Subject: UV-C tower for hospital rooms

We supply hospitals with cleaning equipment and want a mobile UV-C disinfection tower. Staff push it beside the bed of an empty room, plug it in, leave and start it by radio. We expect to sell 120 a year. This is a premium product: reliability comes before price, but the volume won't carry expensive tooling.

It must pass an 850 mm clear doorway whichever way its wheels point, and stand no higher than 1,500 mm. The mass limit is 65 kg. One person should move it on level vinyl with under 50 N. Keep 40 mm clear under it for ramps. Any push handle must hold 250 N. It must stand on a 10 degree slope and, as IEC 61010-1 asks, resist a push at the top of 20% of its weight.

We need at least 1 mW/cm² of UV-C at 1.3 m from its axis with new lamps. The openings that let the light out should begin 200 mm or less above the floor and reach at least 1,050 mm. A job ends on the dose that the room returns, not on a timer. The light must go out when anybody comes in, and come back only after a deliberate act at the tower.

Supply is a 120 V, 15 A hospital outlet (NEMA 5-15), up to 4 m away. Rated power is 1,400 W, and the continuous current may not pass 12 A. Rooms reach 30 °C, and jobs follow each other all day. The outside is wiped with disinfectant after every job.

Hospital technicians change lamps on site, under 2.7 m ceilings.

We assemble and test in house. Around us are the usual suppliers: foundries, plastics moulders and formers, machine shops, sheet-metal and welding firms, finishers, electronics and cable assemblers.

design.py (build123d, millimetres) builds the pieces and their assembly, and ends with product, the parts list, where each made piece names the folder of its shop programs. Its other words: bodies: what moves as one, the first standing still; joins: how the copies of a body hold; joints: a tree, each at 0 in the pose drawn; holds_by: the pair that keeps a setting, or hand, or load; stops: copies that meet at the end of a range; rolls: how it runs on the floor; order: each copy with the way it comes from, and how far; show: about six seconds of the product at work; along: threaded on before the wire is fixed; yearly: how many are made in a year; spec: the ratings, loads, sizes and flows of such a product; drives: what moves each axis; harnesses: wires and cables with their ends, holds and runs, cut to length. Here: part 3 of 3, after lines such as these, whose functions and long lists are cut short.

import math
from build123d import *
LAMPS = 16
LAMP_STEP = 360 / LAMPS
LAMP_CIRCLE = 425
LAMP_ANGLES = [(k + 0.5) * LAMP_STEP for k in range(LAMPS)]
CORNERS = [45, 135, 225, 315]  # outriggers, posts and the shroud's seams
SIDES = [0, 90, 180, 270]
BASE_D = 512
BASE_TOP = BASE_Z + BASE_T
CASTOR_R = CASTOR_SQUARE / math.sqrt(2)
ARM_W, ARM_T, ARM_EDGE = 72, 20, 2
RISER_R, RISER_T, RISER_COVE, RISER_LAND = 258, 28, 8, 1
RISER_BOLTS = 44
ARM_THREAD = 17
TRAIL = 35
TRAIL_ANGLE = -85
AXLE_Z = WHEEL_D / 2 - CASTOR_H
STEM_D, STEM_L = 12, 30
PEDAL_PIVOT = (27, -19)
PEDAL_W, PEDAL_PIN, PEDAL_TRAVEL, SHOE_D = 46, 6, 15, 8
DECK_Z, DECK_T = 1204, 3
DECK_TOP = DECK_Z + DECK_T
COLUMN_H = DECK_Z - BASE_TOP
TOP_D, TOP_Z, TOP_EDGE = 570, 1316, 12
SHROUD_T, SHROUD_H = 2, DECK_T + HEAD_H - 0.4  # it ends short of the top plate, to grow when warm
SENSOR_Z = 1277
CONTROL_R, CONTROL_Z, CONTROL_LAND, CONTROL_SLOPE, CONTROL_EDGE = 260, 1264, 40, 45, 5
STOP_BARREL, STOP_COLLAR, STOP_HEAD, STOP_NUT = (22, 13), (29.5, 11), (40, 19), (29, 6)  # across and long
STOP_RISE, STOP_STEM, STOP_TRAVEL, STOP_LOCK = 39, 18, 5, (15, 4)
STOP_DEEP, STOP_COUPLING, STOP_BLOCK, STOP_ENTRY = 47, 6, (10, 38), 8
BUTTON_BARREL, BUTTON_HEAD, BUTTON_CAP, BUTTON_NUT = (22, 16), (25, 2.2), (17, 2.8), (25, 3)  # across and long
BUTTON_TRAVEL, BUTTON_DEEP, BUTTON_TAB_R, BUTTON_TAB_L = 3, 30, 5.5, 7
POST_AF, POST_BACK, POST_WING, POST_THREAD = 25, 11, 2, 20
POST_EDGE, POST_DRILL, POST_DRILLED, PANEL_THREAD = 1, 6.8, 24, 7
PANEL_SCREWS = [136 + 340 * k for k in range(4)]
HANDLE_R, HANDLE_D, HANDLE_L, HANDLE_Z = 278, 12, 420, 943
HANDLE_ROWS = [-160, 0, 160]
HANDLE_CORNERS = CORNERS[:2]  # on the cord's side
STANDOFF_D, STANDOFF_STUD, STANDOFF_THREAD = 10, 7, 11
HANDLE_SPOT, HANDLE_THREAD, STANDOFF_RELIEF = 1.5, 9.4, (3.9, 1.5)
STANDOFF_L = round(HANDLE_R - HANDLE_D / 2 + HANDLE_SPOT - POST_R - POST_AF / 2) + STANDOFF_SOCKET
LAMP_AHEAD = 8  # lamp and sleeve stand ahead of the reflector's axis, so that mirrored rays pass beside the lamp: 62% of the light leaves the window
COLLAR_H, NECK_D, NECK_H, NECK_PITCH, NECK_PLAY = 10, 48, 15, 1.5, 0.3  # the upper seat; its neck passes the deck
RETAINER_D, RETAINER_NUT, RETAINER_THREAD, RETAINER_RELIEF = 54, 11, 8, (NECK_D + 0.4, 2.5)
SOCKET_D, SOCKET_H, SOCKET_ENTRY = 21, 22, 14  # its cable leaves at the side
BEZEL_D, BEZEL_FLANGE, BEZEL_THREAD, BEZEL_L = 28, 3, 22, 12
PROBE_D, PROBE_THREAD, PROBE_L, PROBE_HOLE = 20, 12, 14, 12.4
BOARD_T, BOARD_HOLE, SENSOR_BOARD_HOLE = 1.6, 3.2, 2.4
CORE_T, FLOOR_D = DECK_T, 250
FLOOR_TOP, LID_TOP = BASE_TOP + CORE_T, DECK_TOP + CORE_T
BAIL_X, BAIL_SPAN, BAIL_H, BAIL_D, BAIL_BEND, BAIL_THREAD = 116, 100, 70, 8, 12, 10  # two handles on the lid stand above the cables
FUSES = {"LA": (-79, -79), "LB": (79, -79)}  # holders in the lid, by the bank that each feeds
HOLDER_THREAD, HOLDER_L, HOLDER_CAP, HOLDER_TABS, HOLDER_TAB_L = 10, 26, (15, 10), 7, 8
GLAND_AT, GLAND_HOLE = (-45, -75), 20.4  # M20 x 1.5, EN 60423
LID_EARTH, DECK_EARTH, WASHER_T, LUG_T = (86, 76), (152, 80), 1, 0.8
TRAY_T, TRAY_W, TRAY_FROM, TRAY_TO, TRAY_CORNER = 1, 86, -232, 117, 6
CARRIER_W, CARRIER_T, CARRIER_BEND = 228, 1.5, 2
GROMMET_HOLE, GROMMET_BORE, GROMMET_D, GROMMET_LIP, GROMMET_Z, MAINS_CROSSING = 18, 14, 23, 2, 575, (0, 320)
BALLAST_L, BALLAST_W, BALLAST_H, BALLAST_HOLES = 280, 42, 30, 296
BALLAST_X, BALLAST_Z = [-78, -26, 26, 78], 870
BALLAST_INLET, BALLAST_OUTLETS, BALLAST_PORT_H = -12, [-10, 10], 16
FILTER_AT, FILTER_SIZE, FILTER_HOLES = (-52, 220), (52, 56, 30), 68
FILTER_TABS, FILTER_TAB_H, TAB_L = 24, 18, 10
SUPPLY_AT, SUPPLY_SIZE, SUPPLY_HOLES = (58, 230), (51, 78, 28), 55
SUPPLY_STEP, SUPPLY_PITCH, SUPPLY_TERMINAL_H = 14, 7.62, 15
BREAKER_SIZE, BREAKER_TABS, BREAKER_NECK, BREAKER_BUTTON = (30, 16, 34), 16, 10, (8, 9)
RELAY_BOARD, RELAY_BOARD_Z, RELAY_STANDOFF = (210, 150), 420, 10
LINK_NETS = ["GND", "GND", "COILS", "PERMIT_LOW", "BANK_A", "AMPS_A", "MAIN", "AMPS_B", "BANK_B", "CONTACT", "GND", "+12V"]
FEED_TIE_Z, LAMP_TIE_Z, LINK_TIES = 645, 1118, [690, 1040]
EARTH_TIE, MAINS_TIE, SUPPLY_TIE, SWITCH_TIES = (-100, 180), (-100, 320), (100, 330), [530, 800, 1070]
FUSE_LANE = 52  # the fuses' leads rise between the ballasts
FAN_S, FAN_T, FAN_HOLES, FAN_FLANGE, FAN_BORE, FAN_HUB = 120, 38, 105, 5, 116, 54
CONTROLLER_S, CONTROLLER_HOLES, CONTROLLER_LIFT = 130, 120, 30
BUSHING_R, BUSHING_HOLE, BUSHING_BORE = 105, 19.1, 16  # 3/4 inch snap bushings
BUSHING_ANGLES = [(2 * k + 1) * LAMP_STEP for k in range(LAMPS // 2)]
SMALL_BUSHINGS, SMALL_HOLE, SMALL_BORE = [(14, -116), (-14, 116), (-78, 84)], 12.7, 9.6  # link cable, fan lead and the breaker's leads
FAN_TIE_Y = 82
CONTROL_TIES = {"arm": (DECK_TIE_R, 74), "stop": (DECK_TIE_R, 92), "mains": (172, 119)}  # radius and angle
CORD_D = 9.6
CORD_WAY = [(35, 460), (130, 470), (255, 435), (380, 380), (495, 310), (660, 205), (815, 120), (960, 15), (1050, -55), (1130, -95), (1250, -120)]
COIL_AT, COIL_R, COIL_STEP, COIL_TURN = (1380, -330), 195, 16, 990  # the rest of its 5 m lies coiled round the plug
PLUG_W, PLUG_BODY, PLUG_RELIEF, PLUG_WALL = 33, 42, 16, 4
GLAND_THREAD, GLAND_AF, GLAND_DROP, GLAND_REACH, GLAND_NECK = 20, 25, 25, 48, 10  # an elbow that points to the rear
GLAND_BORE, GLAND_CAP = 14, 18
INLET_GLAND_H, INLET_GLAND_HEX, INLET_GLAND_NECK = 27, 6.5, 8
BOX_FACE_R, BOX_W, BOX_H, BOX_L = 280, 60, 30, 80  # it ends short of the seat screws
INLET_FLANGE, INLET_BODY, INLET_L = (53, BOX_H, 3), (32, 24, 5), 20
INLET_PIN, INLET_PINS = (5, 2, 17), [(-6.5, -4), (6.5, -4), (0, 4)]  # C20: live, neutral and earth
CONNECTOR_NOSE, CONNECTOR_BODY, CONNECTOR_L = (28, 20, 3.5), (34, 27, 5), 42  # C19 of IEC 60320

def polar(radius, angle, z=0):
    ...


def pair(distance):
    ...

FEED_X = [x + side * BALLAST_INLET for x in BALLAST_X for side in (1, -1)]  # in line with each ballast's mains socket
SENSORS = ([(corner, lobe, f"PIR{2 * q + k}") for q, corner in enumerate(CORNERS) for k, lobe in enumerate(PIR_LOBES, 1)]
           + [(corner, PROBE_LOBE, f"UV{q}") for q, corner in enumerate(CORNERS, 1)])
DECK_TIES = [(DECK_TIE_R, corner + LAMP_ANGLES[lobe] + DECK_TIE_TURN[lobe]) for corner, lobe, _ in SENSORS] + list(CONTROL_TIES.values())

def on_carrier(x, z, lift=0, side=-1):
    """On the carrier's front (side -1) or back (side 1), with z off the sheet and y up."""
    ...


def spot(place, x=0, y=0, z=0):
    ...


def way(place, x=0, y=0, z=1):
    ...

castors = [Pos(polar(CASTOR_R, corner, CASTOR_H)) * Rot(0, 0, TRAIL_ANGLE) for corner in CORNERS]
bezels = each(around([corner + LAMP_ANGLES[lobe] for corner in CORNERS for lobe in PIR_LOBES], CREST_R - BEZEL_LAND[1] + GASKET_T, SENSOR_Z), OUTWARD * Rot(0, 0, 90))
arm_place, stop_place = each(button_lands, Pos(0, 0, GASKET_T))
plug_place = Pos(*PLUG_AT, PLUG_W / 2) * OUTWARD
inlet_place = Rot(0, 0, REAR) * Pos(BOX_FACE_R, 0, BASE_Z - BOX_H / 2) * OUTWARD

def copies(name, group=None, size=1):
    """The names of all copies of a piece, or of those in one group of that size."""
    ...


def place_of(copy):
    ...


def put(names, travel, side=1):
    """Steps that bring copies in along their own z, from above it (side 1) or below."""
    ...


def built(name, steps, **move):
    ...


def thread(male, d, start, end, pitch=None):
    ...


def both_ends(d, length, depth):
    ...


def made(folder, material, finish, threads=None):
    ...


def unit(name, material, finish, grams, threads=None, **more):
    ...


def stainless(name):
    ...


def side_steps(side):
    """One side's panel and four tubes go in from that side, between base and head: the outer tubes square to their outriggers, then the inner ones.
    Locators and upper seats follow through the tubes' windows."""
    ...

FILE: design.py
PLATE, SHEET, PROFILE, FORMED = "aluminium 6061-T6", "aluminium 5052-H32", "aluminium 6063-T6", "PC-ABS V0"
CASTOR = "medical swivel castor 140 x 32, stem M12 x 30, ball bearings, over-centre brake, 100 kg"
LAMP = "germicidal amalgam UV-C lamp 80 W, 254 nm, ozone-free quartz 25 x 1167, four-pin G10q"
FAN = "axial fan 120 x 120 x 38, 12 V 6.6 W, 185 m3/h, brushless motor"
PLUG = "NEMA mains plug 5-15P, hospital grade, rewirable, with cord clamp, 15 A"
BREAKER = "thermal circuit breaker and mains switch 250 V 15 A, push on, push off, neck M12 x 1"
STOP = "emergency stop button 22 mm, 40 mm head, key release, 2 NC"
ARM = "panel push button 22 mm, momentary, flush, 5 A, lit 12 V"
ABOVE, BELOW = [0, 0, 1], [0, 0, -1]
POST_THREADS = both_ends(8, COLUMN_H, POST_THREAD) + [thread(False, 3, polar(POST_AF / 2, side, z - BASE_TOP), polar(POST_AF / 2 - PANEL_THREAD, side, z - BASE_TOP)) for z in PANEL_SCREWS for side in (-45, 45)]

PIECES = {
    "Base plate": made("base_plate", PLATE, "aluminium"),
    "Riser": made("riser", PLATE, "aluminium"),

    "Outrigger": made("outrigger", PLATE, "aluminium", [thread(False, STEM_D, (0, 0, 0), (0, 0, ARM_T))] + [thread(False, 8, (RISER_R - CASTOR_R, y, 0), (RISER_R - CASTOR_R, y, ARM_THREAD - 2)) for y in pair(RISER_BOLTS)]),
    "Post": made("post", PROFILE, "aluminium", POST_THREADS),
    "Handle post": made("handle_post", PROFILE, "aluminium", POST_THREADS),
    "Handle bar": made("handle_bar", "stainless steel 303", "stainless steel", [thread(False, 5, (HANDLE_SPOT - HANDLE_D / 2, 0, row), (HANDLE_SPOT + HANDLE_THREAD - HANDLE_D / 2, 0, row)) for row in HANDLE_ROWS]),
    "Handle standoff": made("handle_standoff", "stainless steel 303", "stainless steel", [thread(False, 5, (0, 0, 0), (0, 0, STANDOFF_THREAD)), thread(True, 5, (0, 0, STANDOFF_L), (0, 0, STANDOFF_L + STANDOFF_STUD))]),
    "Core panel": made("core_panel", SHEET, "aluminium"),
    "Core floor": made("core_floor", SHEET, "aluminium"),
    "Core lid": made("core_lid", SHEET, "aluminium"),
    "Ballast carrier": made("ballast_carrier", SHEET, "aluminium"),
    "Core guide": made("core_guide", "acetal (POM)", "black plastic"),
    "Filter tray": made("filter_tray", SHEET, "aluminium"),
    "Filter rail": made("filter_rail", SHEET, "aluminium"),
    "Inlet box": made("inlet_box", PLATE, "aluminium"),
    "Reflector tube": made("reflector_tube", SHEET, "polished aluminium"),
    "Sleeve seat": made("sleeve_seat", PLATE, "aluminium"),
    "Upper seat": made("upper_seat", PLATE, "aluminium", [thread(True, NECK_D, (LAMP_AHEAD, 0, -DECK_T), (LAMP_AHEAD, 0, -NECK_H), NECK_PITCH)]),
    "Locator": made("locator", "PTFE", "white plastic"),
    "Hold-down spring": made("hold_down_spring", "stainless steel 304", "stainless steel"),
    "Retainer": made("retainer", "PTFE", "white plastic", [thread(False, NECK_D, (0, 0, 0), (0, 0, RETAINER_THREAD - RETAINER_RELIEF[1]), NECK_PITCH)]),
    "Deck": made("deck", SHEET, "aluminium"),
    "Shroud": made("shroud", FORMED, "#2c3f78 paint"),
    "Rear shroud": made("rear_shroud", FORMED, "#2c3f78 paint"),
    "Seam post": made("seam_post", PROFILE, "aluminium"),
    "Shroud former": made("shroud_former", SHEET, "aluminium"),
    "Top plate": made("top_plate", PLATE, "#232f55 anodised aluminium"),
    "Radio cover": made("radio_cover", "PC V0", "#232a40 plastic"),
    "Sensor bezel": made("sensor_bezel", "PET", "white plastic", [thread(True, BEZEL_THREAD, (0, 0, 0), (0, 0, -BEZEL_L), 1)]),
    "Sensor board": made("sensor_board", "FR4", "green"),
    "Relay board": made("relay_board", "FR4", "green"),
    "Controller board": made("controller_board", "FR4", "green"),
    "Castor head": unit(CASTOR, "zinc steel", "chrome", 130, [thread(True, STEM_D, (0, 0, 0), (0, 0, STEM_L))]),
    "Castor fork": unit(CASTOR, "zinc steel", "chrome", 290),
    "Castor pedal": unit(CASTOR, "PA6", "grey plastic", 35),
    "Castor wheel": unit(CASTOR, "PP", "grey plastic", 170),
    "Castor tyre": unit(CASTOR, "rubber", "dark grey rubber", 190),
    "UV lamp": unit(LAMP, "quartz glass", "#c8f4ff plastic", 150),
    "Ceramic caps": unit(LAMP, "ceramic", "white", 40),
    "Quartz sleeve": unit("fused quartz tube 38 x 1.5 x 1143, diameter within 0.2, ends fire polished", "glass", "clear", 432),
    "Socket": unit("ceramic four-pin socket G10q, 600 V 2 A", "ceramic", "white", 14),
    "O-ring": {"bought": "ORING 38x2.5", "material": "silicone"},
    "Cover seal": unit("ring of closed-cell silicone sponge cord, 279 x 3", "foam", "dark grey", 3),
    "Cover limiter": unit("headed compression limiter for M4, 6.5 x 3.2, head 11 x 0.8, stainless", "stainless steel 304", "stainless steel", 1),
    "Bezel gasket": unit("flat sealing washer 22 x 28 x 1, EPDM", "rubber EPDM", "black rubber", 0.3),
    "Probe gasket": unit("flat sealing washer 12 x 20 x 1, EPDM", "rubber EPDM", "black rubber", 0.2),
    "Filter pad": unit("washable air filter pad 228 x 80 x 5, 45 ppi foam UL 94 HF-1 on 1.5 mm stainless wire mesh, adhesive rim", "foam", "dark grey", 28),
    "Bail": unit("U-handle 100 x 70, round 8, tapped M4", "aluminium", "aluminium", 29, [thread(False, 4, (0, y, 0), (0, y, BAIL_THREAD)) for y in pair(BAIL_SPAN)]),
    "Ballast": unit("electronic preheat ballast 2 x 80 W, 120 V 1.43 A, power factor 0.99, thermally protected", "steel", "white paint", 420),
    "Line filter": unit("mains EMI filter 250 V 16 A, medical, case earthed, 6.3 mm tabs", "steel", "zinc steel", 150),
    "Power supply": unit("caged switching power supply, 120 V in, 12 V 25 W out, screw terminals", "aluminium", "aluminium", 170, [thread(False, 3, (0, y, 0), (0, y, 4)) for y in pair(SUPPLY_HOLES)]),
    "Breaker": unit(BREAKER, "bakelite", "black plastic", 24, [thread(True, 12, (0, 0, 0), (0, 0, BREAKER_NECK), 1)]),
    "Breaker button": unit(BREAKER, "bakelite", "white plastic", 1),
    "Breaker nut": unit("thin panel nut M12x1, hexagon 17, 4 thick, brass", "brass", "nickel", 4.5, [thread(False, 12, (0, 0, 0), (0, 0, 4), 1)]),
    "Stop body": unit(STOP, "PA6", "yellow plastic", 14, [thread(True, STOP_BARREL[0], (0, 0, 0), (0, 0, -STOP_BARREL[1]), 1.5)]),
    "Stop button": unit(STOP, "PA6", "red plastic", 26),
    "Stop nut": unit(STOP, "PA6", "grey plastic", 4, [thread(False, STOP_BARREL[0], (0, 0, -SHROUD_T), (0, 0, -SHROUD_T - STOP_NUT[1]), 1.5)]),
    "Stop contacts": unit(STOP, "PA6", "grey plastic", 28),
    "Arm switch": unit(ARM, "stainless steel 304", "stainless steel", 28.8, [thread(True, BUTTON_BARREL[0], (0, 0, 0), (0, 0, -BUTTON_BARREL[1]), 1)]),
    "Arm button": unit(ARM, "stainless steel 304", "stainless steel", 4.8),
    "Arm nut": unit(ARM, "brass", "nickel", 5, [thread(False, BUTTON_BARREL[0], (0, 0, -SHROUD_T), (0, 0, -SHROUD_T - BUTTON_NUT[1]), 1)]),
    "Fuse holder": unit("shock-safe panel fuse holder M12 x 1, 4.8 mm tabs, with fuse 5 x 20 T 8 A 250 V", "bakelite", "black plastic", 7, [thread(True, 12, (0, 0, 0), (0, 0, -HOLDER_THREAD), 1)]),
    "Holder nut": unit("thin panel nut M12x1, hexagon 14, 2 thick, brass", "brass", "nickel", 1, [thread(False, 12, (0, 0, 0), (0, 0, 2), 1)]),
    "Fan frame": unit(FAN, "PBT-GF30", "black plastic", 180),
    "Fan rotor": unit(FAN, "PBT-GF30", "dark grey plastic", 124),
    "Fan guard": unit("welded wire finger guard for a 120 mm fan", "steel", "chrome", 30),
    "Cable gland": unit("strain-relief elbow cord gland M20 x 1.5 for 14/3 cord, polyamide", "PA6", "light grey", 20, [thread(True, GLAND_THREAD, (0, 0, 0), (0, 0, GLAND_NECK), 1.5)]),
    "Gland nut": unit("gland lock nut M20 x 1.5, hexagon 26, polyamide", "PA6", "light grey", 2, [thread(False, GLAND_THREAD, (0, 0, 0), (0, 0, 6), 1.5)]),
    "Inlet gland": unit("strain-relief straight cord gland M20 x 1.5 for 14/3 cord, polyamide", "PA6", "light grey", 13, [thread(True, GLAND_THREAD, (0, 0, 0), (0, 0, -INLET_GLAND_NECK), 1.5)]),
    "Mains inlet": unit("IEC appliance inlet C20, 250 V 16 A, screwed, 6.3 mm tabs", "PA66", "black plastic", 18),
    "Cord connector": unit("IEC cord connector C19, 250 V 16 A, locking, rewirable, with cord clamp", "PA66", "black", 50),
    "Mains plug": unit(PLUG, "PA66", "black", 45),
    "Plug blades": unit(PLUG, "brass", "brass", 7),
    "Bushing": unit("nylon snap bushing for a 19.1 mm hole, 3 mm panel", "PA66", "black plastic", 1, flexible=True),
    "Small bushing": unit("nylon snap bushing for a 12.7 mm hole, 3 mm panel", "PA66", "black plastic", 0.6, flexible=True),
    "Grommet": unit("rubber grommet for a 18 mm hole, 18 x 14, 1.5 mm panel", "rubber", "black rubber", 1.56, flexible=True),
    "Sensor lens": unit("PIR Fresnel lens 23 mm with snap rim, 90 degrees", "HDPE", "white plastic", 0.5, flexible=True),
    "Bezel nut": unit("thin panel nut M22x1, hexagon 25, 3 thick, brass", "brass", "nickel", 4.5, [thread(False, 22, (0, 0, 0), (0, 0, 3), 1)]),
    "UV probe": unit("UV-C sensor probe M12 x 1, SiC photodiode with amplifier, 3.3 V, JST ZH socket", "stainless steel 304", "light grey", 15, [thread(True, 12, (0, 0, 0), (0, 0, -PROBE_L), 1)]),
    "Probe nut": unit("thin panel nut M12x1, hexagon 14, 2 thick, brass", "brass", "nickel", 1, [thread(False, 12, (0, 0, 0), (0, 0, 2), 1)]),
    "Hexagon standoff": unit("male-female hexagon standoff M3 x 30 + 6, 5.5 across flats, brass", "brass", "brass", 6.7, [thread(True, 3, (0, 0, 0), (0, 0, -6)), thread(False, 3, (0, 0, CONTROLLER_LIFT), (0, 0, CONTROLLER_LIFT - 6))]),
    "Clinch nut": {"bought": "CLINCH M4"},
    "Earth nut": stainless("ISO7040 M5"),
    "Clinch standoff": {"bought": "STANDOFF M3x10"},
    "Tray standoff": {"bought": "STANDOFF M3x6"},
    "Dowel": stainless("ISO2338 6x16"),
    "Outrigger bolt": stainless("ISO4762 M8x110"),
    "Riser screw": stainless("ISO4026 M8x8"),
    "Stem washer": stainless("ISO7089 M12"),
    "Stem nut": stainless("ISO4035 M12"),
    "Earth lock washer": unit("serrated lock washer for M5, DIN 6798 A", "stainless steel 304", "stainless steel", 0.3),
    "Earth stud": {"bought": "STUD M5x12"},
    "Post foot screw": stainless("ISO4762 M8x25"),
    "Post head screw": stainless("ISO7380 M8x20"),
    "Handle screw": stainless("ISO4762 M5x20"),
    "Panel screw": stainless("ISO7380 M3x6"),
    "Guide stud": stainless("ISO4026 M5x16"),
    "Rail screw": stainless("ISO7380 M3x6"),
    "Tray screw": stainless("ISO7380 M3x16"),
    "Box screw": stainless("ISO4762 M5x35"),
    "Inlet screw": stainless("ISO7380 M3x10"),
    "Bail screw": stainless("ISO7380 M4x10"),
    "Lid screw": stainless("ISO7380 M4x10"),
    "Carrier screw": stainless("ISO7380 M4x10"),
    "Unit screw": stainless("ISO7380 M4x10"),
    "Unit nut": stainless("ISO10511 M4"),
    "Supply screw": stainless("ISO7380 M3x5"),
    "Relay board screw": stainless("ISO7380 M3x6"),
    "Tube screw": stainless("ISO7380 M3x6"),
    "Seat screw": stainless("ISO7380 M4x16"),
    "Upper seat screw": stainless("ISO7380 M4x10"),
    "Fan screw": stainless("ISO4762 M4x50"),
    "Fan nut": stainless("ISO10511 M4"),
    "Controller screw": stainless("ISO7380 M3x6"),
    "Seam screw": stainless("ISO7380 M5x12"),
    "Sensor screw": stainless("TAPPING 2.2x6.5"),
    "Former screw": stainless("ISO7380 M4x10"),
    "Top screw": stainless("ISO7380 M5x12"),
    "Cover screw": stainless("ISO7380 M4x10"),  # with a dry nylon patch
}

# Screws in tapped holes of the chassis and frame take medium thread locker; those that service undoes have a dry nylon patch instead.
# No liquid locker is used anywhere in the head or on its top, as it cracks polycarbonate: all screws there have the patch.
# The cord pulls out of its inlet without a tool. It is unplugged for each move and travels with the tablet and the dose boxes; nothing hangs on the tower.
# The top plate comes off by four screws. The bank fuses stand in the lid. A lamp comes out once its socket is pulled
# and its retainer is unscrewed by hand; that also slackens the sleeve's upper O-ring, and leaves both seats and the reflector fixed.
# Each side opens as it was closed, with the core and its wiring in place: four lamps and sleeves out, four tubes slid off the base, eight panel screws.
# The front bares relay board, supply, line filter and four ballasts; the rear, the other four and the ballasts' nuts.
# Only to be exchanged whole does the power core lift out by its bails; the inlet box, unscrewed, follows it through the base's opening.
ORDER = [
    {"put": ["Base plate-1"]},
    *put(copies("Guide stud"), 25), *put(copies("Core guide"), 20), *put(copies("Filter rail"), 20, -1), *put(copies("Rail screw"), 15),
    *put(copies("Dowel", 0, 4), 20), *put(copies("Riser"), 20), *put(copies("Dowel", 1, 4), 20), *put(copies("Outrigger"), 20), *put(copies("Outrigger bolt"), 120),
    *put(copies("Riser screw"), 15),
    *[{"put": [f"Castor {part}-{k}" for part in ("head", "fork", "pedal", "wheel", "tyre")], "from": BELOW, "travel": 40} for k in range(1, 5)],
    *put(copies("Stem washer"), 20), *put(copies("Stem nut"), 20),
    *put(copies("Post") + copies("Handle post"), 130), *put(copies("Post foot screw"), 35),
    *[step for k, corner in enumerate(HANDLE_CORNERS) for step in built(
        f"handle {k + 1}", [{"put": copies("Handle bar", k)}, *put(copies("Handle standoff", k, 3), 15, -1)], from_=list(polar(1, corner)), travel=30)],
    *put(copies("Handle screw"), 45),
    *built("head", [
        {"put": ["Deck-1"]}, *put(copies("Clinch nut", 1, 4), 10), *put(["Earth stud-4"], 20, -1), *put(["Earth lock washer-4"], 20), *put(["Earth nut-4"], 20),
        *put(copies("Seam post"), 20), *put(copies("Seam screw"), 20), *put(copies("Shroud") + ["Rear shroud-1"], 120),
        *put(["Breaker-1", "Breaker button-1"], CONTROL_R, -1), *put(["Breaker nut-1"], 30), *put(copies("Bezel gasket") + copies("Probe gasket"), 10),
        *put(["Stop body-1", "Stop button-1"], 25), *put(["Stop nut-1"], 20, -1), *put(["Stop contacts-1"], 20, -1), *put(["Arm switch-1", "Arm button-1"], 50), *put(["Arm nut-1"], 45, -1),
        *put(copies("Sensor bezel") + copies("UV probe"), 25), *put(copies("Bezel nut") + copies("Probe nut"), 20),
        *put(copies("Sensor lens"), 10), *put(copies("Sensor board"), 20, -1), *put(copies("Sensor screw"), 15)], from_=ABOVE, travel=60),
    *put(copies("Post head screw"), 30),
    *built("power core", [
        {"put": ["Ballast carrier-1"]}, *put(copies("Clinch nut", 0, 4), 10), *put(copies("Clinch standoff"), 20, -1), *put(copies("Grommet"), 10),
        *put(copies("Ballast"), 60), *put(["Line filter-1", "Power supply-1"], 40), *put(copies("Unit screw"), 45), *put(copies("Unit nut"), 60), *put(copies("Supply screw"), 20),
        *put(["Relay board-1"], 40), *put(copies("Relay board screw"), 20),
        *built("floor", [{"put": ["Core floor-1"]}, *put(copies("Earth stud", 0, 2), 20, -1), *put(["Cable gland-1"], 20, -1), *put(["Gland nut-1"], 20)], from_=BELOW, travel=60),
        *built("lid", [
            {"put": ["Core lid-1"]}, *put(["Earth stud-3"], 20, -1), *put(copies("Bushing") + copies("Small bushing"), 12),
            *put(copies("Fuse holder"), 45), *put(copies("Holder nut"), 40), *put(copies("Bail"), 20), *put(copies("Bail screw"), 20),
            *put(["Fan frame-1", "Fan rotor-1"], 20), *put(copies("Fan guard"), 20), *put(copies("Fan screw"), 60), *put(copies("Fan nut"), 20),
            *put(copies("Hexagon standoff"), 15), *put(["Controller board-1"], 30), *put(copies("Controller screw"), 15)], from_=ABOVE, travel=80),
        # The core is wired on the bench, before its earth nuts go on; the bare end of the inlet's lead goes ahead of it down through the base.
        *put(copies("Carrier screw"), 20), *put(copies("Earth lock washer", 0, 2), 10), *put(copies("Earth nut", 0, 2), 20)], from_=ABOVE, travel=TOP_Z),
    *put(copies("Lid screw"), 25), *put(["Earth lock washer-3"], 20), *put(["Earth nut-3"], 20),
    *[step for side in SIDES for step in side_steps(side)],
    # The lead is pushed through gland and box, plugged on the inlet's tabs and drawn back, and the gland is tightened before the box goes under the base.
    *built("inlet", [{"put": ["Inlet box-1"]}, *put(["Inlet gland-1"], 15), *put(["Mains inlet-1"], 40), *put(copies("Inlet screw"), 15)], from_=[0, 1, 0], travel=BOX_L + INLET_GLAND_H),
    *put(copies("Box screw"), 40), *put(["Cord connector-1"], 30),
    {"put": ["Mains plug-1", "Plug blades-1"], "from": ABOVE, "travel": 30},
    *built("air filter", [{"put": ["Filter tray-1"]}, *put(["Tray standoff-1"], 10, -1), *put(["Filter pad-1"], 10)], from_=[-1, 0, 0], travel=BASE_D / 2 + TRAY_TO),
    *put(["Tray screw-1"], 25),
    *put(copies("Quartz sleeve"), TOP_Z), *put(copies("O-ring", 1, LAMPS), 120), *put(copies("UV lamp") + copies("Ceramic caps"), TOP_Z),
    *put(copies("Hold-down spring"), 120), *put(copies("Retainer"), 120), *put(copies("Socket"), 20),
    *built("top", [{"put": ["Top plate-1"]}, *put(copies("Shroud former"), 20, -1), *put(copies("Former screw"), 20),
                   *put(["Cover seal-1"], 10), *put(["Radio cover-1"], 20), *put(copies("Cover limiter"), 10), *put(copies("Cover screw"), 20)], from_=ABOVE, travel=30),
    *put(copies("Top screw"), 20),
]

# Air: the fan draws about 17 l/s through the filter pad and the core's floor, past the ballasts and into the head. It leaves through the deck's slots,
#   1.1 m above the intake, warmed 6 K by 120 W of losses. None passes the sleeves: they are shut at the top, and keep the amalgam lamps hot and clean.
# Standing: it stays up on a slope of 24 degrees and rolls away under 20 N. The 250 N on a handle proves the handle; with blocked wheels, 157 N there tilts the tower.
#   At the top it bears a push of 20.9% of its weight, over the 20% of IEC 61010-1.

# ---- Wiring ----
# 120 V 60 Hz, 11.7 A: plug, cord, C19 connector, C20 inlet and its lead, line filter, the 15 A breaker that is the mains switch, relay board. There the main relay and two bank relays,
#   each bank fused 8 A in the lid, feed eight ballasts of 1.43 A; each ballast drives two lamps at 0.8 A through four-core cables.
# Earth: the inlet's lead has its own stud in the core's floor. Floor, carrier and lid are bare metal bolted together, a strap joins lid and deck,
#   and the anodised pieces of frame, inlet box, reflectors and head are screwed together on masked faces. The shroud is an insulator.
# 12 V, 1 A of 2.1 A: the power supply, fused 1 A on its mains side, feeds the controller through the link cable; its MOSFETs switch the fan (0.55 A),
#   the sounder and the arm button's warning ring. All three relay coils (0.1 A) are fed back down the link through a contact of the stop button.
# 5 V, 30 mA: a regulator on the relay board, for its two current sensors.
# 3.3 V, 0.4 A of 1 A: a converter on the controller, for the radio module, eight presence sensors, four UV probes and the gates that drop all three relays:
#   they close only after the arm button has been pressed, and any presence sensor, the watchdog or the stop's second contact opens them and disarms the tower without software.
#   The relays are called through optocouplers, 5 mA each, on a return core of their own; three more cores of the latching link carry the ground.

NORTH = [0, 1, 0]
CORE_WIRED, HEAD_WIRED = "Earth lock washer-2", "Earth lock washer-3"
MAINS_AMPS, BALLAST_AMPS, LAMP_AMPS, FAN_AMPS = 11.7, 1.43, 0.8, 0.55
CORD_CORES = [("L_IN", "black", MAINS_AMPS), ("N_IN", "white", MAINS_AMPS), ("PE", "green-yellow", 0)]
LINK_D = 6
CONTROLLER_TOP = LID_TOP + CONTROLLER_LIFT + BOARD_T


def end(copy, by, at, out, **more):
    """A wire end, given in the coordinates of the piece that it is on."""
    place = place_of(copy)
    return {"on": copy, "by": by, "at": spot(place, *at), "out": way(place, *out), "row": way(place, 1, 0, 0), **more}


def port(board, number):
    return {"board": f"{board} board-1", "ref": f"J{number}"}


def carrier_tie(x, z, bundle, side=-1):
    return {"tie": "Ballast carrier-1", "at": spot(on_carrier(x, z, bundle / 2 + 0.2, side)), "along": ABOVE}


def filter_tab(pole, side):
    return end("Line filter-1", "spade 6.3", (pole * FILTER_TABS / 2, side * (FILTER_SIZE[1] / 2 + TAB_L), FILTER_TAB_H), (0, side, 0))


def deck_tie(radius, angle, bundle, **more):
    return {"tie": "Deck-1", "at": spot(Rot(0, 0, angle), radius, 0, DECK_TOP + bundle / 2 + 0.2), "along": way(Rot(0, 0, angle), 1, 0, 0), **more}


def breaker_tab(pole):
    return end("Breaker-1", "spade 6.3", (pole * BREAKER_TABS / 2, 0, -BREAKER_SIZE[2] - TAB_L), BELOW, after=HEAD_WIRED)


def earth_ring(k, out=NORTH, **more):
    return end(f"Earth stud-{k}", "ring M5", (0, 0, CORE_T + WASHER_T), out, row=ABOVE, **more)


def supply_terminals(middle):
    return end("Power supply-1", "ferrule", (middle * SUPPLY_PITCH, SUPPLY_SIZE[1] / 2 - 2, SUPPLY_TERMINAL_H - 5), NORTH, pitch=SUPPLY_PITCH)


def sjt_cable(start, finish):
    """SJT 14/3."""
    return {"kind": "3x2.08 cable", "d": CORD_D, "from": start, "to": finish,
            "cores": [[net, str(pin), str(pin), colour, amps] for pin, (net, colour, amps) in enumerate(CORD_CORES, 1)]}


def mains_cord():
    coil = [spot(Pos(COIL_AT) * Rot(0, 0, -turn), 0, COIL_R - COIL_STEP * turn / 360)[:2] for turn in range(0, COIL_TURN + 1, 30)]
    floor = [[*at, CORD_D / 2] for at in [*CORD_WAY, *coil][::-1]]
    return {"name": "Mains cord", "after": "Mains plug-1",
            "ends": {"plug": end("Mains plug-1", "screw", (0, 0, PLUG_RELIEF + PLUG_BODY - PLUG_WALL), BELOW, pitch=5),
                     "connector": end("Cord connector-1", "screw", (0, 0, PLUG_WALL), ABOVE, pitch=5)},
            "holds": {"clamp": {"by": "Mains plug-1", "at": spot(plug_place, z=PLUG_RELIEF / 2), "along": way(plug_place)},
                      "grip": {"by": "Cord connector-1", "at": spot(place_of("Cord connector-1"), z=CONNECTOR_L + PLUG_RELIEF / 2), "along": NORTH}},
            "runs": [["plug", 44, "clamp", 4830, *floor, "grip", 44, "connector"]], "cables": [sjt_cable("plug", "connector")]}


def inlet_lead():
    x, y = GLAND_AT
    gland = place_of("Inlet gland-1")
    tabs = {str(k): spot(inlet_place, *pin, -INLET_L - TAB_L) for k, pin in enumerate(INLET_PINS, 1)}
    return {"name": "Inlet lead", "after": CORE_WIRED,
            "ends": {"inlet": end("Mains inlet-1", "spade 6.3", (0, 0, -INLET_L - TAB_L), BELOW, pins=tabs),
                     "box": {"on": "Inlet gland-1", "by": "strip", "at": spot(gland, z=-INLET_GLAND_NECK), "along": NORTH, "after": "@inlet"},
                     "strip": {"on": "Cable gland-1", "by": "strip", "at": [x, y, BASE_TOP + GLAND_NECK + 2], "along": ABOVE},
                     "live": filter_tab(1, -1), "neutral": filter_tab(-1, -1), "earth": earth_ring(1)},
            "holds": {"entry": {"by": "Inlet gland-1", "at": spot(gland, z=INLET_GLAND_H - GLAND_CAP / 2), "along": NORTH, "after": "@inlet"},
                      "gland": {"by": "Cable gland-1", "at": [x, y + GLAND_REACH - GLAND_CAP / 2, BASE_TOP - GLAND_DROP], "along": NORTH}},
            "runs": [{"via": ["inlet", 31, "box"], "cover": "grey sleeve"}, ["box", 26, "entry", 226, "gland", 62, "strip"], ["strip", 100, "live"], ["strip", 100, "neutral"],
                     ["strip", 130, [x - 10, y + 5, FLOOR_TOP + 50], [x - 30, y + 35, FLOOR_TOP + 25], "earth"]],
            "cables": [sjt_cable("box", "strip")],
            "wires": [[net, *ends, f"AWG14 {colour}", amps] for pin, ((net, colour, amps), terminal) in enumerate(zip(CORD_CORES, ("live", "neutral", "earth")), 1)
                      for ends in ((f"inlet.{pin}", f"box.{pin}"), (f"strip.{pin}", f"{terminal}.1"))]}


def earth_strap():
    return {"name": "Earth strap", "after": "Earth lock washer-4",
            "ends": {"lid": earth_ring(3, (1, 0, 0), after=HEAD_WIRED), "deck": earth_ring(4, (-1, 0, 0))},
            "runs": [["lid", 48, "deck"]], "wires": [["PE", "lid.1", "deck.1", "AWG14 PTFE green-yellow"]]}


def filtered_mains():
    """The live core goes up the carrier's back in a sleeve, to the breaker in the head, and down again."""
    x, y = SMALL_BUSHINGS[2]
    beside = spot(on_carrier(-CARRIER_W / 2 - 6, RELAY_BOARD_Z - 20, 15))
    return {"name": "Filtered mains", "after": CORE_WIRED,
            "ends": {"live": filter_tab(1, 1), "neutral": filter_tab(-1, 1), "earth": earth_ring(2), "board": port("Relay", 9), "line": breaker_tab(1), "load": breaker_tab(-1)},
            "holds": {"low": carrier_tie(*EARTH_TIE, 2.4), "high": carrier_tie(*MAINS_TIE, 5), "fork": {"at": spot(on_carrier(*MAINS_CROSSING, 15)), "along": NORTH},
                      **{f"back {k}": carrier_tie(0, z, 5.4, 1) for k, z in enumerate(SWITCH_TIES, 1)}, "deck": deck_tie(*CONTROL_TIES["mains"], 5.4, after=HEAD_WIRED)},
            "runs": [["earth", 105, "low", 143, "high", 143, beside, "board"], ["neutral", 70, "high"], ["live", 70, "fork"], ["high", 135, spot(on_carrier(-60, 295, 30)), "fork"],
                     {"via": ["fork", 240, spot(on_carrier(*MAINS_CROSSING, 8, 1)), "back 1", 271, "back 2", 271, "back 3", 285, [x, y, DECK_TOP - 25], [x, y, LID_TOP + 12], "deck"], "cover": "grey sleeve"},
                     ["deck", 85, "line"], ["deck", 70, "load"]],
            "wires": [["L_FILTERED", "live.1", "line.1", "AWG14 PTFE black", MAINS_AMPS], ["L", "load.1", "board.3", "AWG14 PTFE brown", MAINS_AMPS],
                      ["N", "neutral.1", "board.2", "AWG14 PTFE white", MAINS_AMPS], ["PE", "earth.1", "board.1", "AWG14 PTFE green-yellow"]]}


def fuse_leads(k, bank):
    lane = math.copysign(FUSE_LANE, FUSES[bank][0])
    return {"name": f"Fuse leads {k}", "after": CORE_WIRED,
            "ends": {"board": {**port("Relay", 12 + k), "keyed": "each plug is tied in line with its own socket"},
                     "holder": end(f"Fuse holder-{k}", "spade 4.8", (0, 0, -HOLDER_L - HOLDER_TAB_L), BELOW, pitch=HOLDER_TABS)},
            "holds": {"low": carrier_tie(lane, LINK_TIES[0], 4.6), "high": carrier_tie(lane, LINK_TIES[1], 4.6)},
            "runs": [{"via": ["board", 270, "low", 351, "high", 160, "holder"], "cover": "grey sleeve"}],
            "wires": [[f"{bank}_OUT", "board.1", "holder.1", "AWG16 PTFE black", 4 * BALLAST_AMPS], [bank, "holder.2", "board.2", "AWG16 PTFE brown", 4 * BALLAST_AMPS]]}


def supply_leads():
    beside = spot(on_carrier(CARRIER_W / 2 - 4, RELAY_BOARD_Z - 50, 25))
    return [{"name": "Supply input", "after": CORE_WIRED, "ends": {"supply": supply_terminals(1), "board": port("Relay", 10)},
             "holds": {"tie": carrier_tie(*SUPPLY_TIE, 5)}, "runs": [{"via": ["supply", 75, "tie", 140, beside, "board"], "cover": "grey sleeve"}],
             "wires": [["L_PSU", "board.1", "supply.3", "AWG18 PTFE black", 0.3], ["N", "board.2", "supply.2", "AWG18 PTFE white", 0.3],
                       ["PE", "board.3", "supply.1", "AWG18 PTFE green-yellow"]]},
            {"name": "Supply output", "after": CORE_WIRED, "ends": {"supply": supply_terminals(-1.5), "board": port("Relay", 11)},
             "runs": [{"via": ["supply", 110, "board"], "cover": "twisted"}],
             "wires": [["+12V", "supply.1", "board.1", "AWG22 PTFE red", 1], ["GND", "supply.2", "board.2", "AWG22 PTFE blue", 1]]}]


def ballast_feed(k):
    x, side = FEED_X[k], 1 if k % 2 else -1
    grommet = [spot(on_carrier(x, GROMMET_Z + 3 * face, 4, face)) for face in (-1, 1)] * (side > 0)
    return {"name": f"Ballast feed {k + 1}", "after": CORE_WIRED,
            "ends": {"board": {**port("Relay", k + 1), "keyed": "each plug is tied in line with its own socket"},
                     "ballast": end(f"Ballast-{k + 1}", "JST VH 3", (BALLAST_INLET, -BALLAST_L / 2 - 2, BALLAST_PORT_H), (0, -1, 0))},
            "holds": {"tie": carrier_tie(x, FEED_TIE_Z, 4.1, side)},
            "runs": [{"via": ["board", 153 if grommet else 148, *grommet, "tie", 83, "ballast"], "cover": "grey sleeve"}],
            "wires": [["LA" if x < 0 else "LB", "board.1", "ballast.1", "AWG18 PTFE black", BALLAST_AMPS], ["N", "board.2", "ballast.2", "AWG18 PTFE white", BALLAST_AMPS],
                      ["PE", "board.3", "ballast.3", "AWG18 PTFE green-yellow"]]}


def lamp_leads(k):
    """A ballast's two cables rise through one bushing to the lamps on either side of it."""
    x, side = BALLAST_X[k // 2], 1 if k % 2 else -1
    angle = side * BUSHING_ANGLES[3 - k // 2] % 360
    harness = {"name": f"Lamp leads {k + 1}", "after": CORE_WIRED, "ends": {}, "holds": {"tie": carrier_tie(x, LAMP_TIE_Z, 9.4, side)}, "runs": [], "cables": []}
    for outlet, turn in zip(BALLAST_OUTLETS, (-1, 1)):
        lamp = LAMP_ANGLES.index(angle + turn * LAMP_STEP / 2) + 1
        plug, socket = f"plug {lamp}", f"lamp {lamp}"
        through = [spot(Rot(0, 0, angle), BUSHING_R, 3 * turn, z) for z in (DECK_TOP - 25, LID_TOP + 20)]
        harness["ends"][plug] = end(f"Ballast-{k + 1}", "Micro-Fit 2x2", (outlet, BALLAST_L / 2 + 2, BALLAST_PORT_H), NORTH, keyed="numbered sleeves; the two outlets are alike")
        harness["ends"][socket] = end(f"Socket-{lamp}", "spring", (-SOCKET_D / 2, 0, SOCKET_ENTRY), (-1, 0, 0), pitch=2, row=ABOVE)
        harness["runs"].append([plug, 103, "tie", 310 if x in BALLAST_X[1:3] else 265, *through, socket])
        harness["cables"].append({"kind": "4x0.5 PTFE cable", "d": 4.7, "from": plug, "to": socket, "cores": [
            [f"LAMP{lamp}_{pin}", str(pin), str(pin), colour, LAMP_AMPS] for pin, colour in enumerate(("red", "orange", "blue", "violet"), 1)]})
    return harness


def link_cable():
    x, y = SMALL_BUSHINGS[0]
    colours = ("blue", "black", "violet", "orange", "white", "brown", "green", "yellow", "grey", "pink", "white-blue", "red")
    amps = {"+12V": 0.9, "GND": 0.8, "COILS": 0.11, "PERMIT_LOW": 0.02}  # any one ground core bears the whole return
    return {"name": "Link", "after": CORE_WIRED, "ends": {"relays": port("Relay", 12), "controller": {**port("Controller", 13), "fitted_in_place": True}},
            "holds": {"low": carrier_tie(0, LINK_TIES[0], LINK_D), "high": carrier_tie(0, LINK_TIES[1], LINK_D)},
            "runs": [["relays", 370, spot(on_carrier(0, RELAY_BOARD_Z + 40, 65)), "low", 351, "high", 375, [x, y + 3, DECK_TOP - 30], [x, y, DECK_TOP], [x, y, CONTROLLER_TOP], "controller"]],
            "cables": [{"kind": "12x0.25 screened PTFE cable", "d": LINK_D, "from": "relays", "to": "controller",  # its drain wire, not listed, shares GND
                        "cores": [[net, str(pin), str(pin), colour, amps.get(net, 0.01)] for pin, (net, colour) in enumerate(zip(LINK_NETS, colours), 1)]}]}


def fan_lead():
    x, y = SMALL_BUSHINGS[1]
    return {"name": "Fan lead", "after": CORE_WIRED,
            "ends": {"fan": end("Fan frame-1", "lead", (x, -FAN_S / 2, FAN_FLANGE - 1), (0, -1, 0)), "controller": {**port("Controller", 14), "fitted_in_place": True}},
            "holds": {"tie": {"tie": "Core lid-1", "at": [x, FAN_TIE_Y, DECK_TOP - 1.6], "along": NORTH}},
            "runs": [{"via": ["fan", 21, "tie", 150, [x, y - 12, DECK_TOP - 9], [x, y, DECK_TOP], [x, y, CONTROLLER_TOP], "controller"], "cover": "twisted"}],
            "wires": [["+12V", "controller.1", "fan.1", "AWG24 red", FAN_AMPS], ["FAN_LOW", "controller.2", "fan.2", "AWG24 black", FAN_AMPS]]}


def sensor_lead(k):
    signal, presence = SENSORS[k][2], k < len(bezels)
    sensor = {"board": f"Sensor board-{k + 1}", "ref": "J1"} if presence else end(f"UV probe-{k + 1 - len(bezels)}", "JST ZH 3", (0, 0, -PROBE_L), BELOW)
    return {"name": f"Sensor {signal}", "after": HEAD_WIRED,
            "ends": {"controller": {**port("Controller", k + 1), "keyed": "numbered sleeves; presence sensors have PH plugs and probes ZH, and like inputs act alike"}, "sensor": sensor},
            "holds": {"tie": deck_tie(*DECK_TIES[k], 2)},
            "runs": [{"via": ["controller", 115, "tie", 140 if presence else 150, spot(Rot(0, 0, DECK_TIES[k][1]), LAMP_CIRCLE / 2, 0, SENSOR_Z), "sensor"], "cover": "twisted"}],
            "wires": [["GND", "sensor.1", "controller.1", "AWG26 PTFE black", 0.01], ["SIG>" * presence + signal, "sensor.2", "controller.2", "AWG26 PTFE " + ("yellow" if presence else "violet"), 0.001],
                      ["+3V3", "sensor.3", "controller.3", "AWG26 PTFE red", 0.01]]}


def stop_lead():
    terminals = {name: end("Stop contacts-1", "ferrule", (0, side * STOP_BLOCK[1] / 2, STOP_ENTRY - STOP_DEEP), (0, side, 0), pitch=STOP_BLOCK[0]) for name, side in (("in", 1), ("out", -1))}
    return {"name": "Stop lead", "after": HEAD_WIRED, "ends": {"controller": port("Controller", 16), **terminals},
            "holds": {"tie": deck_tie(*CONTROL_TIES["stop"], 3)},
            "runs": [{"via": ["controller", 125, "tie"], "cover": "twisted"}, ["tie", 135, spot(stop_place, 0, STOP_BLOCK[1] / 2, -STOP_DEEP - 20), "in"], ["tie", 90, "out"]],
            "wires": [["+12V", "controller.1", "in.1", "AWG22 PTFE red", 0.1], ["COILS", "out.1", "controller.2", "AWG22 PTFE violet", 0.1],
                      ["+3V3", "controller.4", "in.2", "AWG22 PTFE orange", 0.01], ["RELEASED", "out.2", "controller.3", "AWG22 PTFE yellow", 0.01]]}


def arm_lead():
    tabs = {str(k): spot(arm_place, *polar(BUTTON_TAB_R, side, -BUTTON_DEEP - BUTTON_TAB_L)) for k, side in enumerate(SIDES, 1)}
    nets = (("+3V3", 1, "orange"), ("PRESSED", 3, "yellow"), ("RING_LOW", 2, "black"), ("+12V", 4, "red"))
    return {"name": "Arm lead", "after": HEAD_WIRED,
            "ends": {"controller": port("Controller", 17), "switch": end("Arm switch-1", "spade 2.8", (0, 0, -BUTTON_DEEP - BUTTON_TAB_L), BELOW, pins=tabs)},
            "holds": {"tie": deck_tie(*CONTROL_TIES["arm"], 3)},
            "runs": [{"via": ["controller", 120, "tie", 95, "switch"], "cover": "twisted"}],
            "wires": [[net, f"controller.{pin}", f"switch.{tab}", f"AWG24 PTFE {colour}", 0.02] for pin, (net, tab, colour) in enumerate(nets, 1)]}


HARNESSES = [mains_cord(), inlet_lead(), earth_strap(), filtered_mains(), *[fuse_leads(k, bank) for k, bank in enumerate(FUSES, 1)], *supply_leads(),
             *[ballast_feed(k) for k in range(len(FEED_X))], *[lamp_leads(k) for k in range(len(FEED_X))],
             link_cable(), fan_lead(), *[sensor_lead(k) for k in range(len(SENSORS))], stop_lead(), arm_lead()]
BUTTONS = {"mains": ("Breaker button-1", "Breaker-1", BUTTON_TRAVEL), "arm": ("Arm button-1", "Arm switch-1", BUTTON_TRAVEL), "stop": ("Stop button-1", "Stop body-1", STOP_TRAVEL)}

product = {
    "name": "Mobile UV-C room disinfection tower",
    "yearly": 120,
    "pieces": PIECES,

    "bodies": {
        "tower": ["Base plate-1"],
        **{f"fork {k}": [f"Castor fork-{k}"] for k in range(1, 5)},
        **{f"wheel {k}": [f"Castor wheel-{k}", f"Castor tyre-{k}"] for k in range(1, 5)},
        **{f"pedal {k}": [f"Castor pedal-{k}"] for k in range(1, 5)},
        "fan rotor": ["Fan rotor-1"],
        **{f"{name} button": [button] for name, (button, _, _) in BUTTONS.items()},
    },
    "joins": [
        *[[dowel, riser, "press"] for dowel, riser in zip(copies("Dowel"), 2 * copies("Riser"))],
        *[[standoff, "Ballast carrier-1", "press"] for standoff in copies("Clinch standoff")],
        *[[nut, sheet, "press"] for k, sheet in enumerate(("Ballast carrier-1", "Deck-1")) for nut in copies("Clinch nut", k, 4)],
        *[[stud, sheet, "press"] for stud, sheet in zip(copies("Earth stud"), ("Core floor-1", "Core floor-1", "Core lid-1", "Deck-1"))],
        *[[lens, bezel, "snap"] for lens, bezel in zip(copies("Sensor lens"), copies("Sensor bezel"))],
        *[[bushing, "Core lid-1", "snap"] for bushing in copies("Bushing") + copies("Small bushing")],
        *[[grommet, "Ballast carrier-1", "snap"] for grommet in copies("Grommet")],
        ["Tray standoff-1", "Filter tray-1", "press"],
        ["Filter pad-1", "Filter tray-1", "glue"],
        # The rings centre the sleeve by friction and let it slide
        *[[ring, sleeve, "press"] for ring, sleeve in zip(copies("O-ring"), 2 * copies("Quartz sleeve"))],
        # The socket's spring contacts grip the four pins, and it pulls off by hand
        *[[socket, caps, "press"] for socket, caps in zip(copies("Socket"), copies("Ceramic caps"))],
        # The connector's spring contacts and its lock grip the inlet's pins
        ["Cord connector-1", "Mains inlet-1", "press"],
    ],
    "joints": [
        *[joint for k, castor in enumerate(castors, 1) for joint in (
            {"name": f"swivel {k}", "type": "hinge", "on": "tower", "moves": f"fork {k}", "at": spot(castor), "axis": ABOVE},
            {"name": f"wheel {k}", "type": "hinge", "on": f"fork {k}", "moves": f"wheel {k}", "at": spot(castor, TRAIL, 0, AXLE_Z), "axis": way(castor, 0, 1, 0)},
            {"name": f"brake {k}", "type": "hinge", "on": f"fork {k}", "moves": f"pedal {k}", "at": spot(castor, PEDAL_PIVOT[0], 0, PEDAL_PIVOT[1]), "axis": way(castor, 0, 1, 0),
             "range": [0, PEDAL_TRAVEL], "holds_by": [f"Castor pedal-{k}", f"Castor fork-{k}"]})],  # its over-centre spring is inside the castor
        {"name": "fan", "type": "hinge", "on": "tower", "moves": "fan rotor", "at": [0, 0, DECK_Z - FAN_T / 2], "axis": BELOW},
        *[{"name": name, "type": "slide", "on": "tower", "moves": f"{name} button", "at": spot(place_of(button)), "axis": way(place_of(button), z=-1),
           "range": [0, travel], "holds_by": [button, case]} for name, (button, case, travel) in BUTTONS.items()],
    ],
    "stops": [{"joint": f"brake {k}", "at": PEDAL_TRAVEL, "between": [f"Castor pedal-{k}", f"Castor tyre-{k}"]} for k in range(1, 5)],
    "drives": [{"joint": "fan", "by": ["Fan frame-1", "Fan rotor-1"], "rated": 0.012, "peak": 0.024, "speed": 16800, "brake": False}],
    "rolls": {"along": way(castors[0], -1, 0, 0), "wheels": [[f"wheel {k}", f"Castor tyre-{k}"] for k in range(1, 5)]},
    "order": ORDER,
    "harnesses": HARNESSES,
    "show": [
        {"move": {"roll": 400}, "seconds": 1.5},
        {"move": {f"swivel {k}": (corner - TRAIL_ANGLE + 180) % 360 - 180 for k, corner in enumerate(CORNERS, 1)}, "seconds": 1},
        {"move": {f"brake {k}": PEDAL_TRAVEL for k in range(1, 5)}, "seconds": 0.5},
        {"move": {"mains": BUTTON_TRAVEL}, "seconds": 0.3},
        {"move": {"arm": BUTTON_TRAVEL}, "seconds": 0.2},
        {"move": {"arm": 0}, "seconds": 0.2},
        {"light": True, "seconds": 1},
        {"move": {"fan": 3600}, "seconds": 2, "steady": True},
    ],
    "spec": {
        "grams": 55000,
        "volts": 120,
        "watts": 1400,
        "loads": [{"on": bar, "newtons": 250, "way": [0, -1, 0]} for bar in copies("Handle bar")],
    },
}
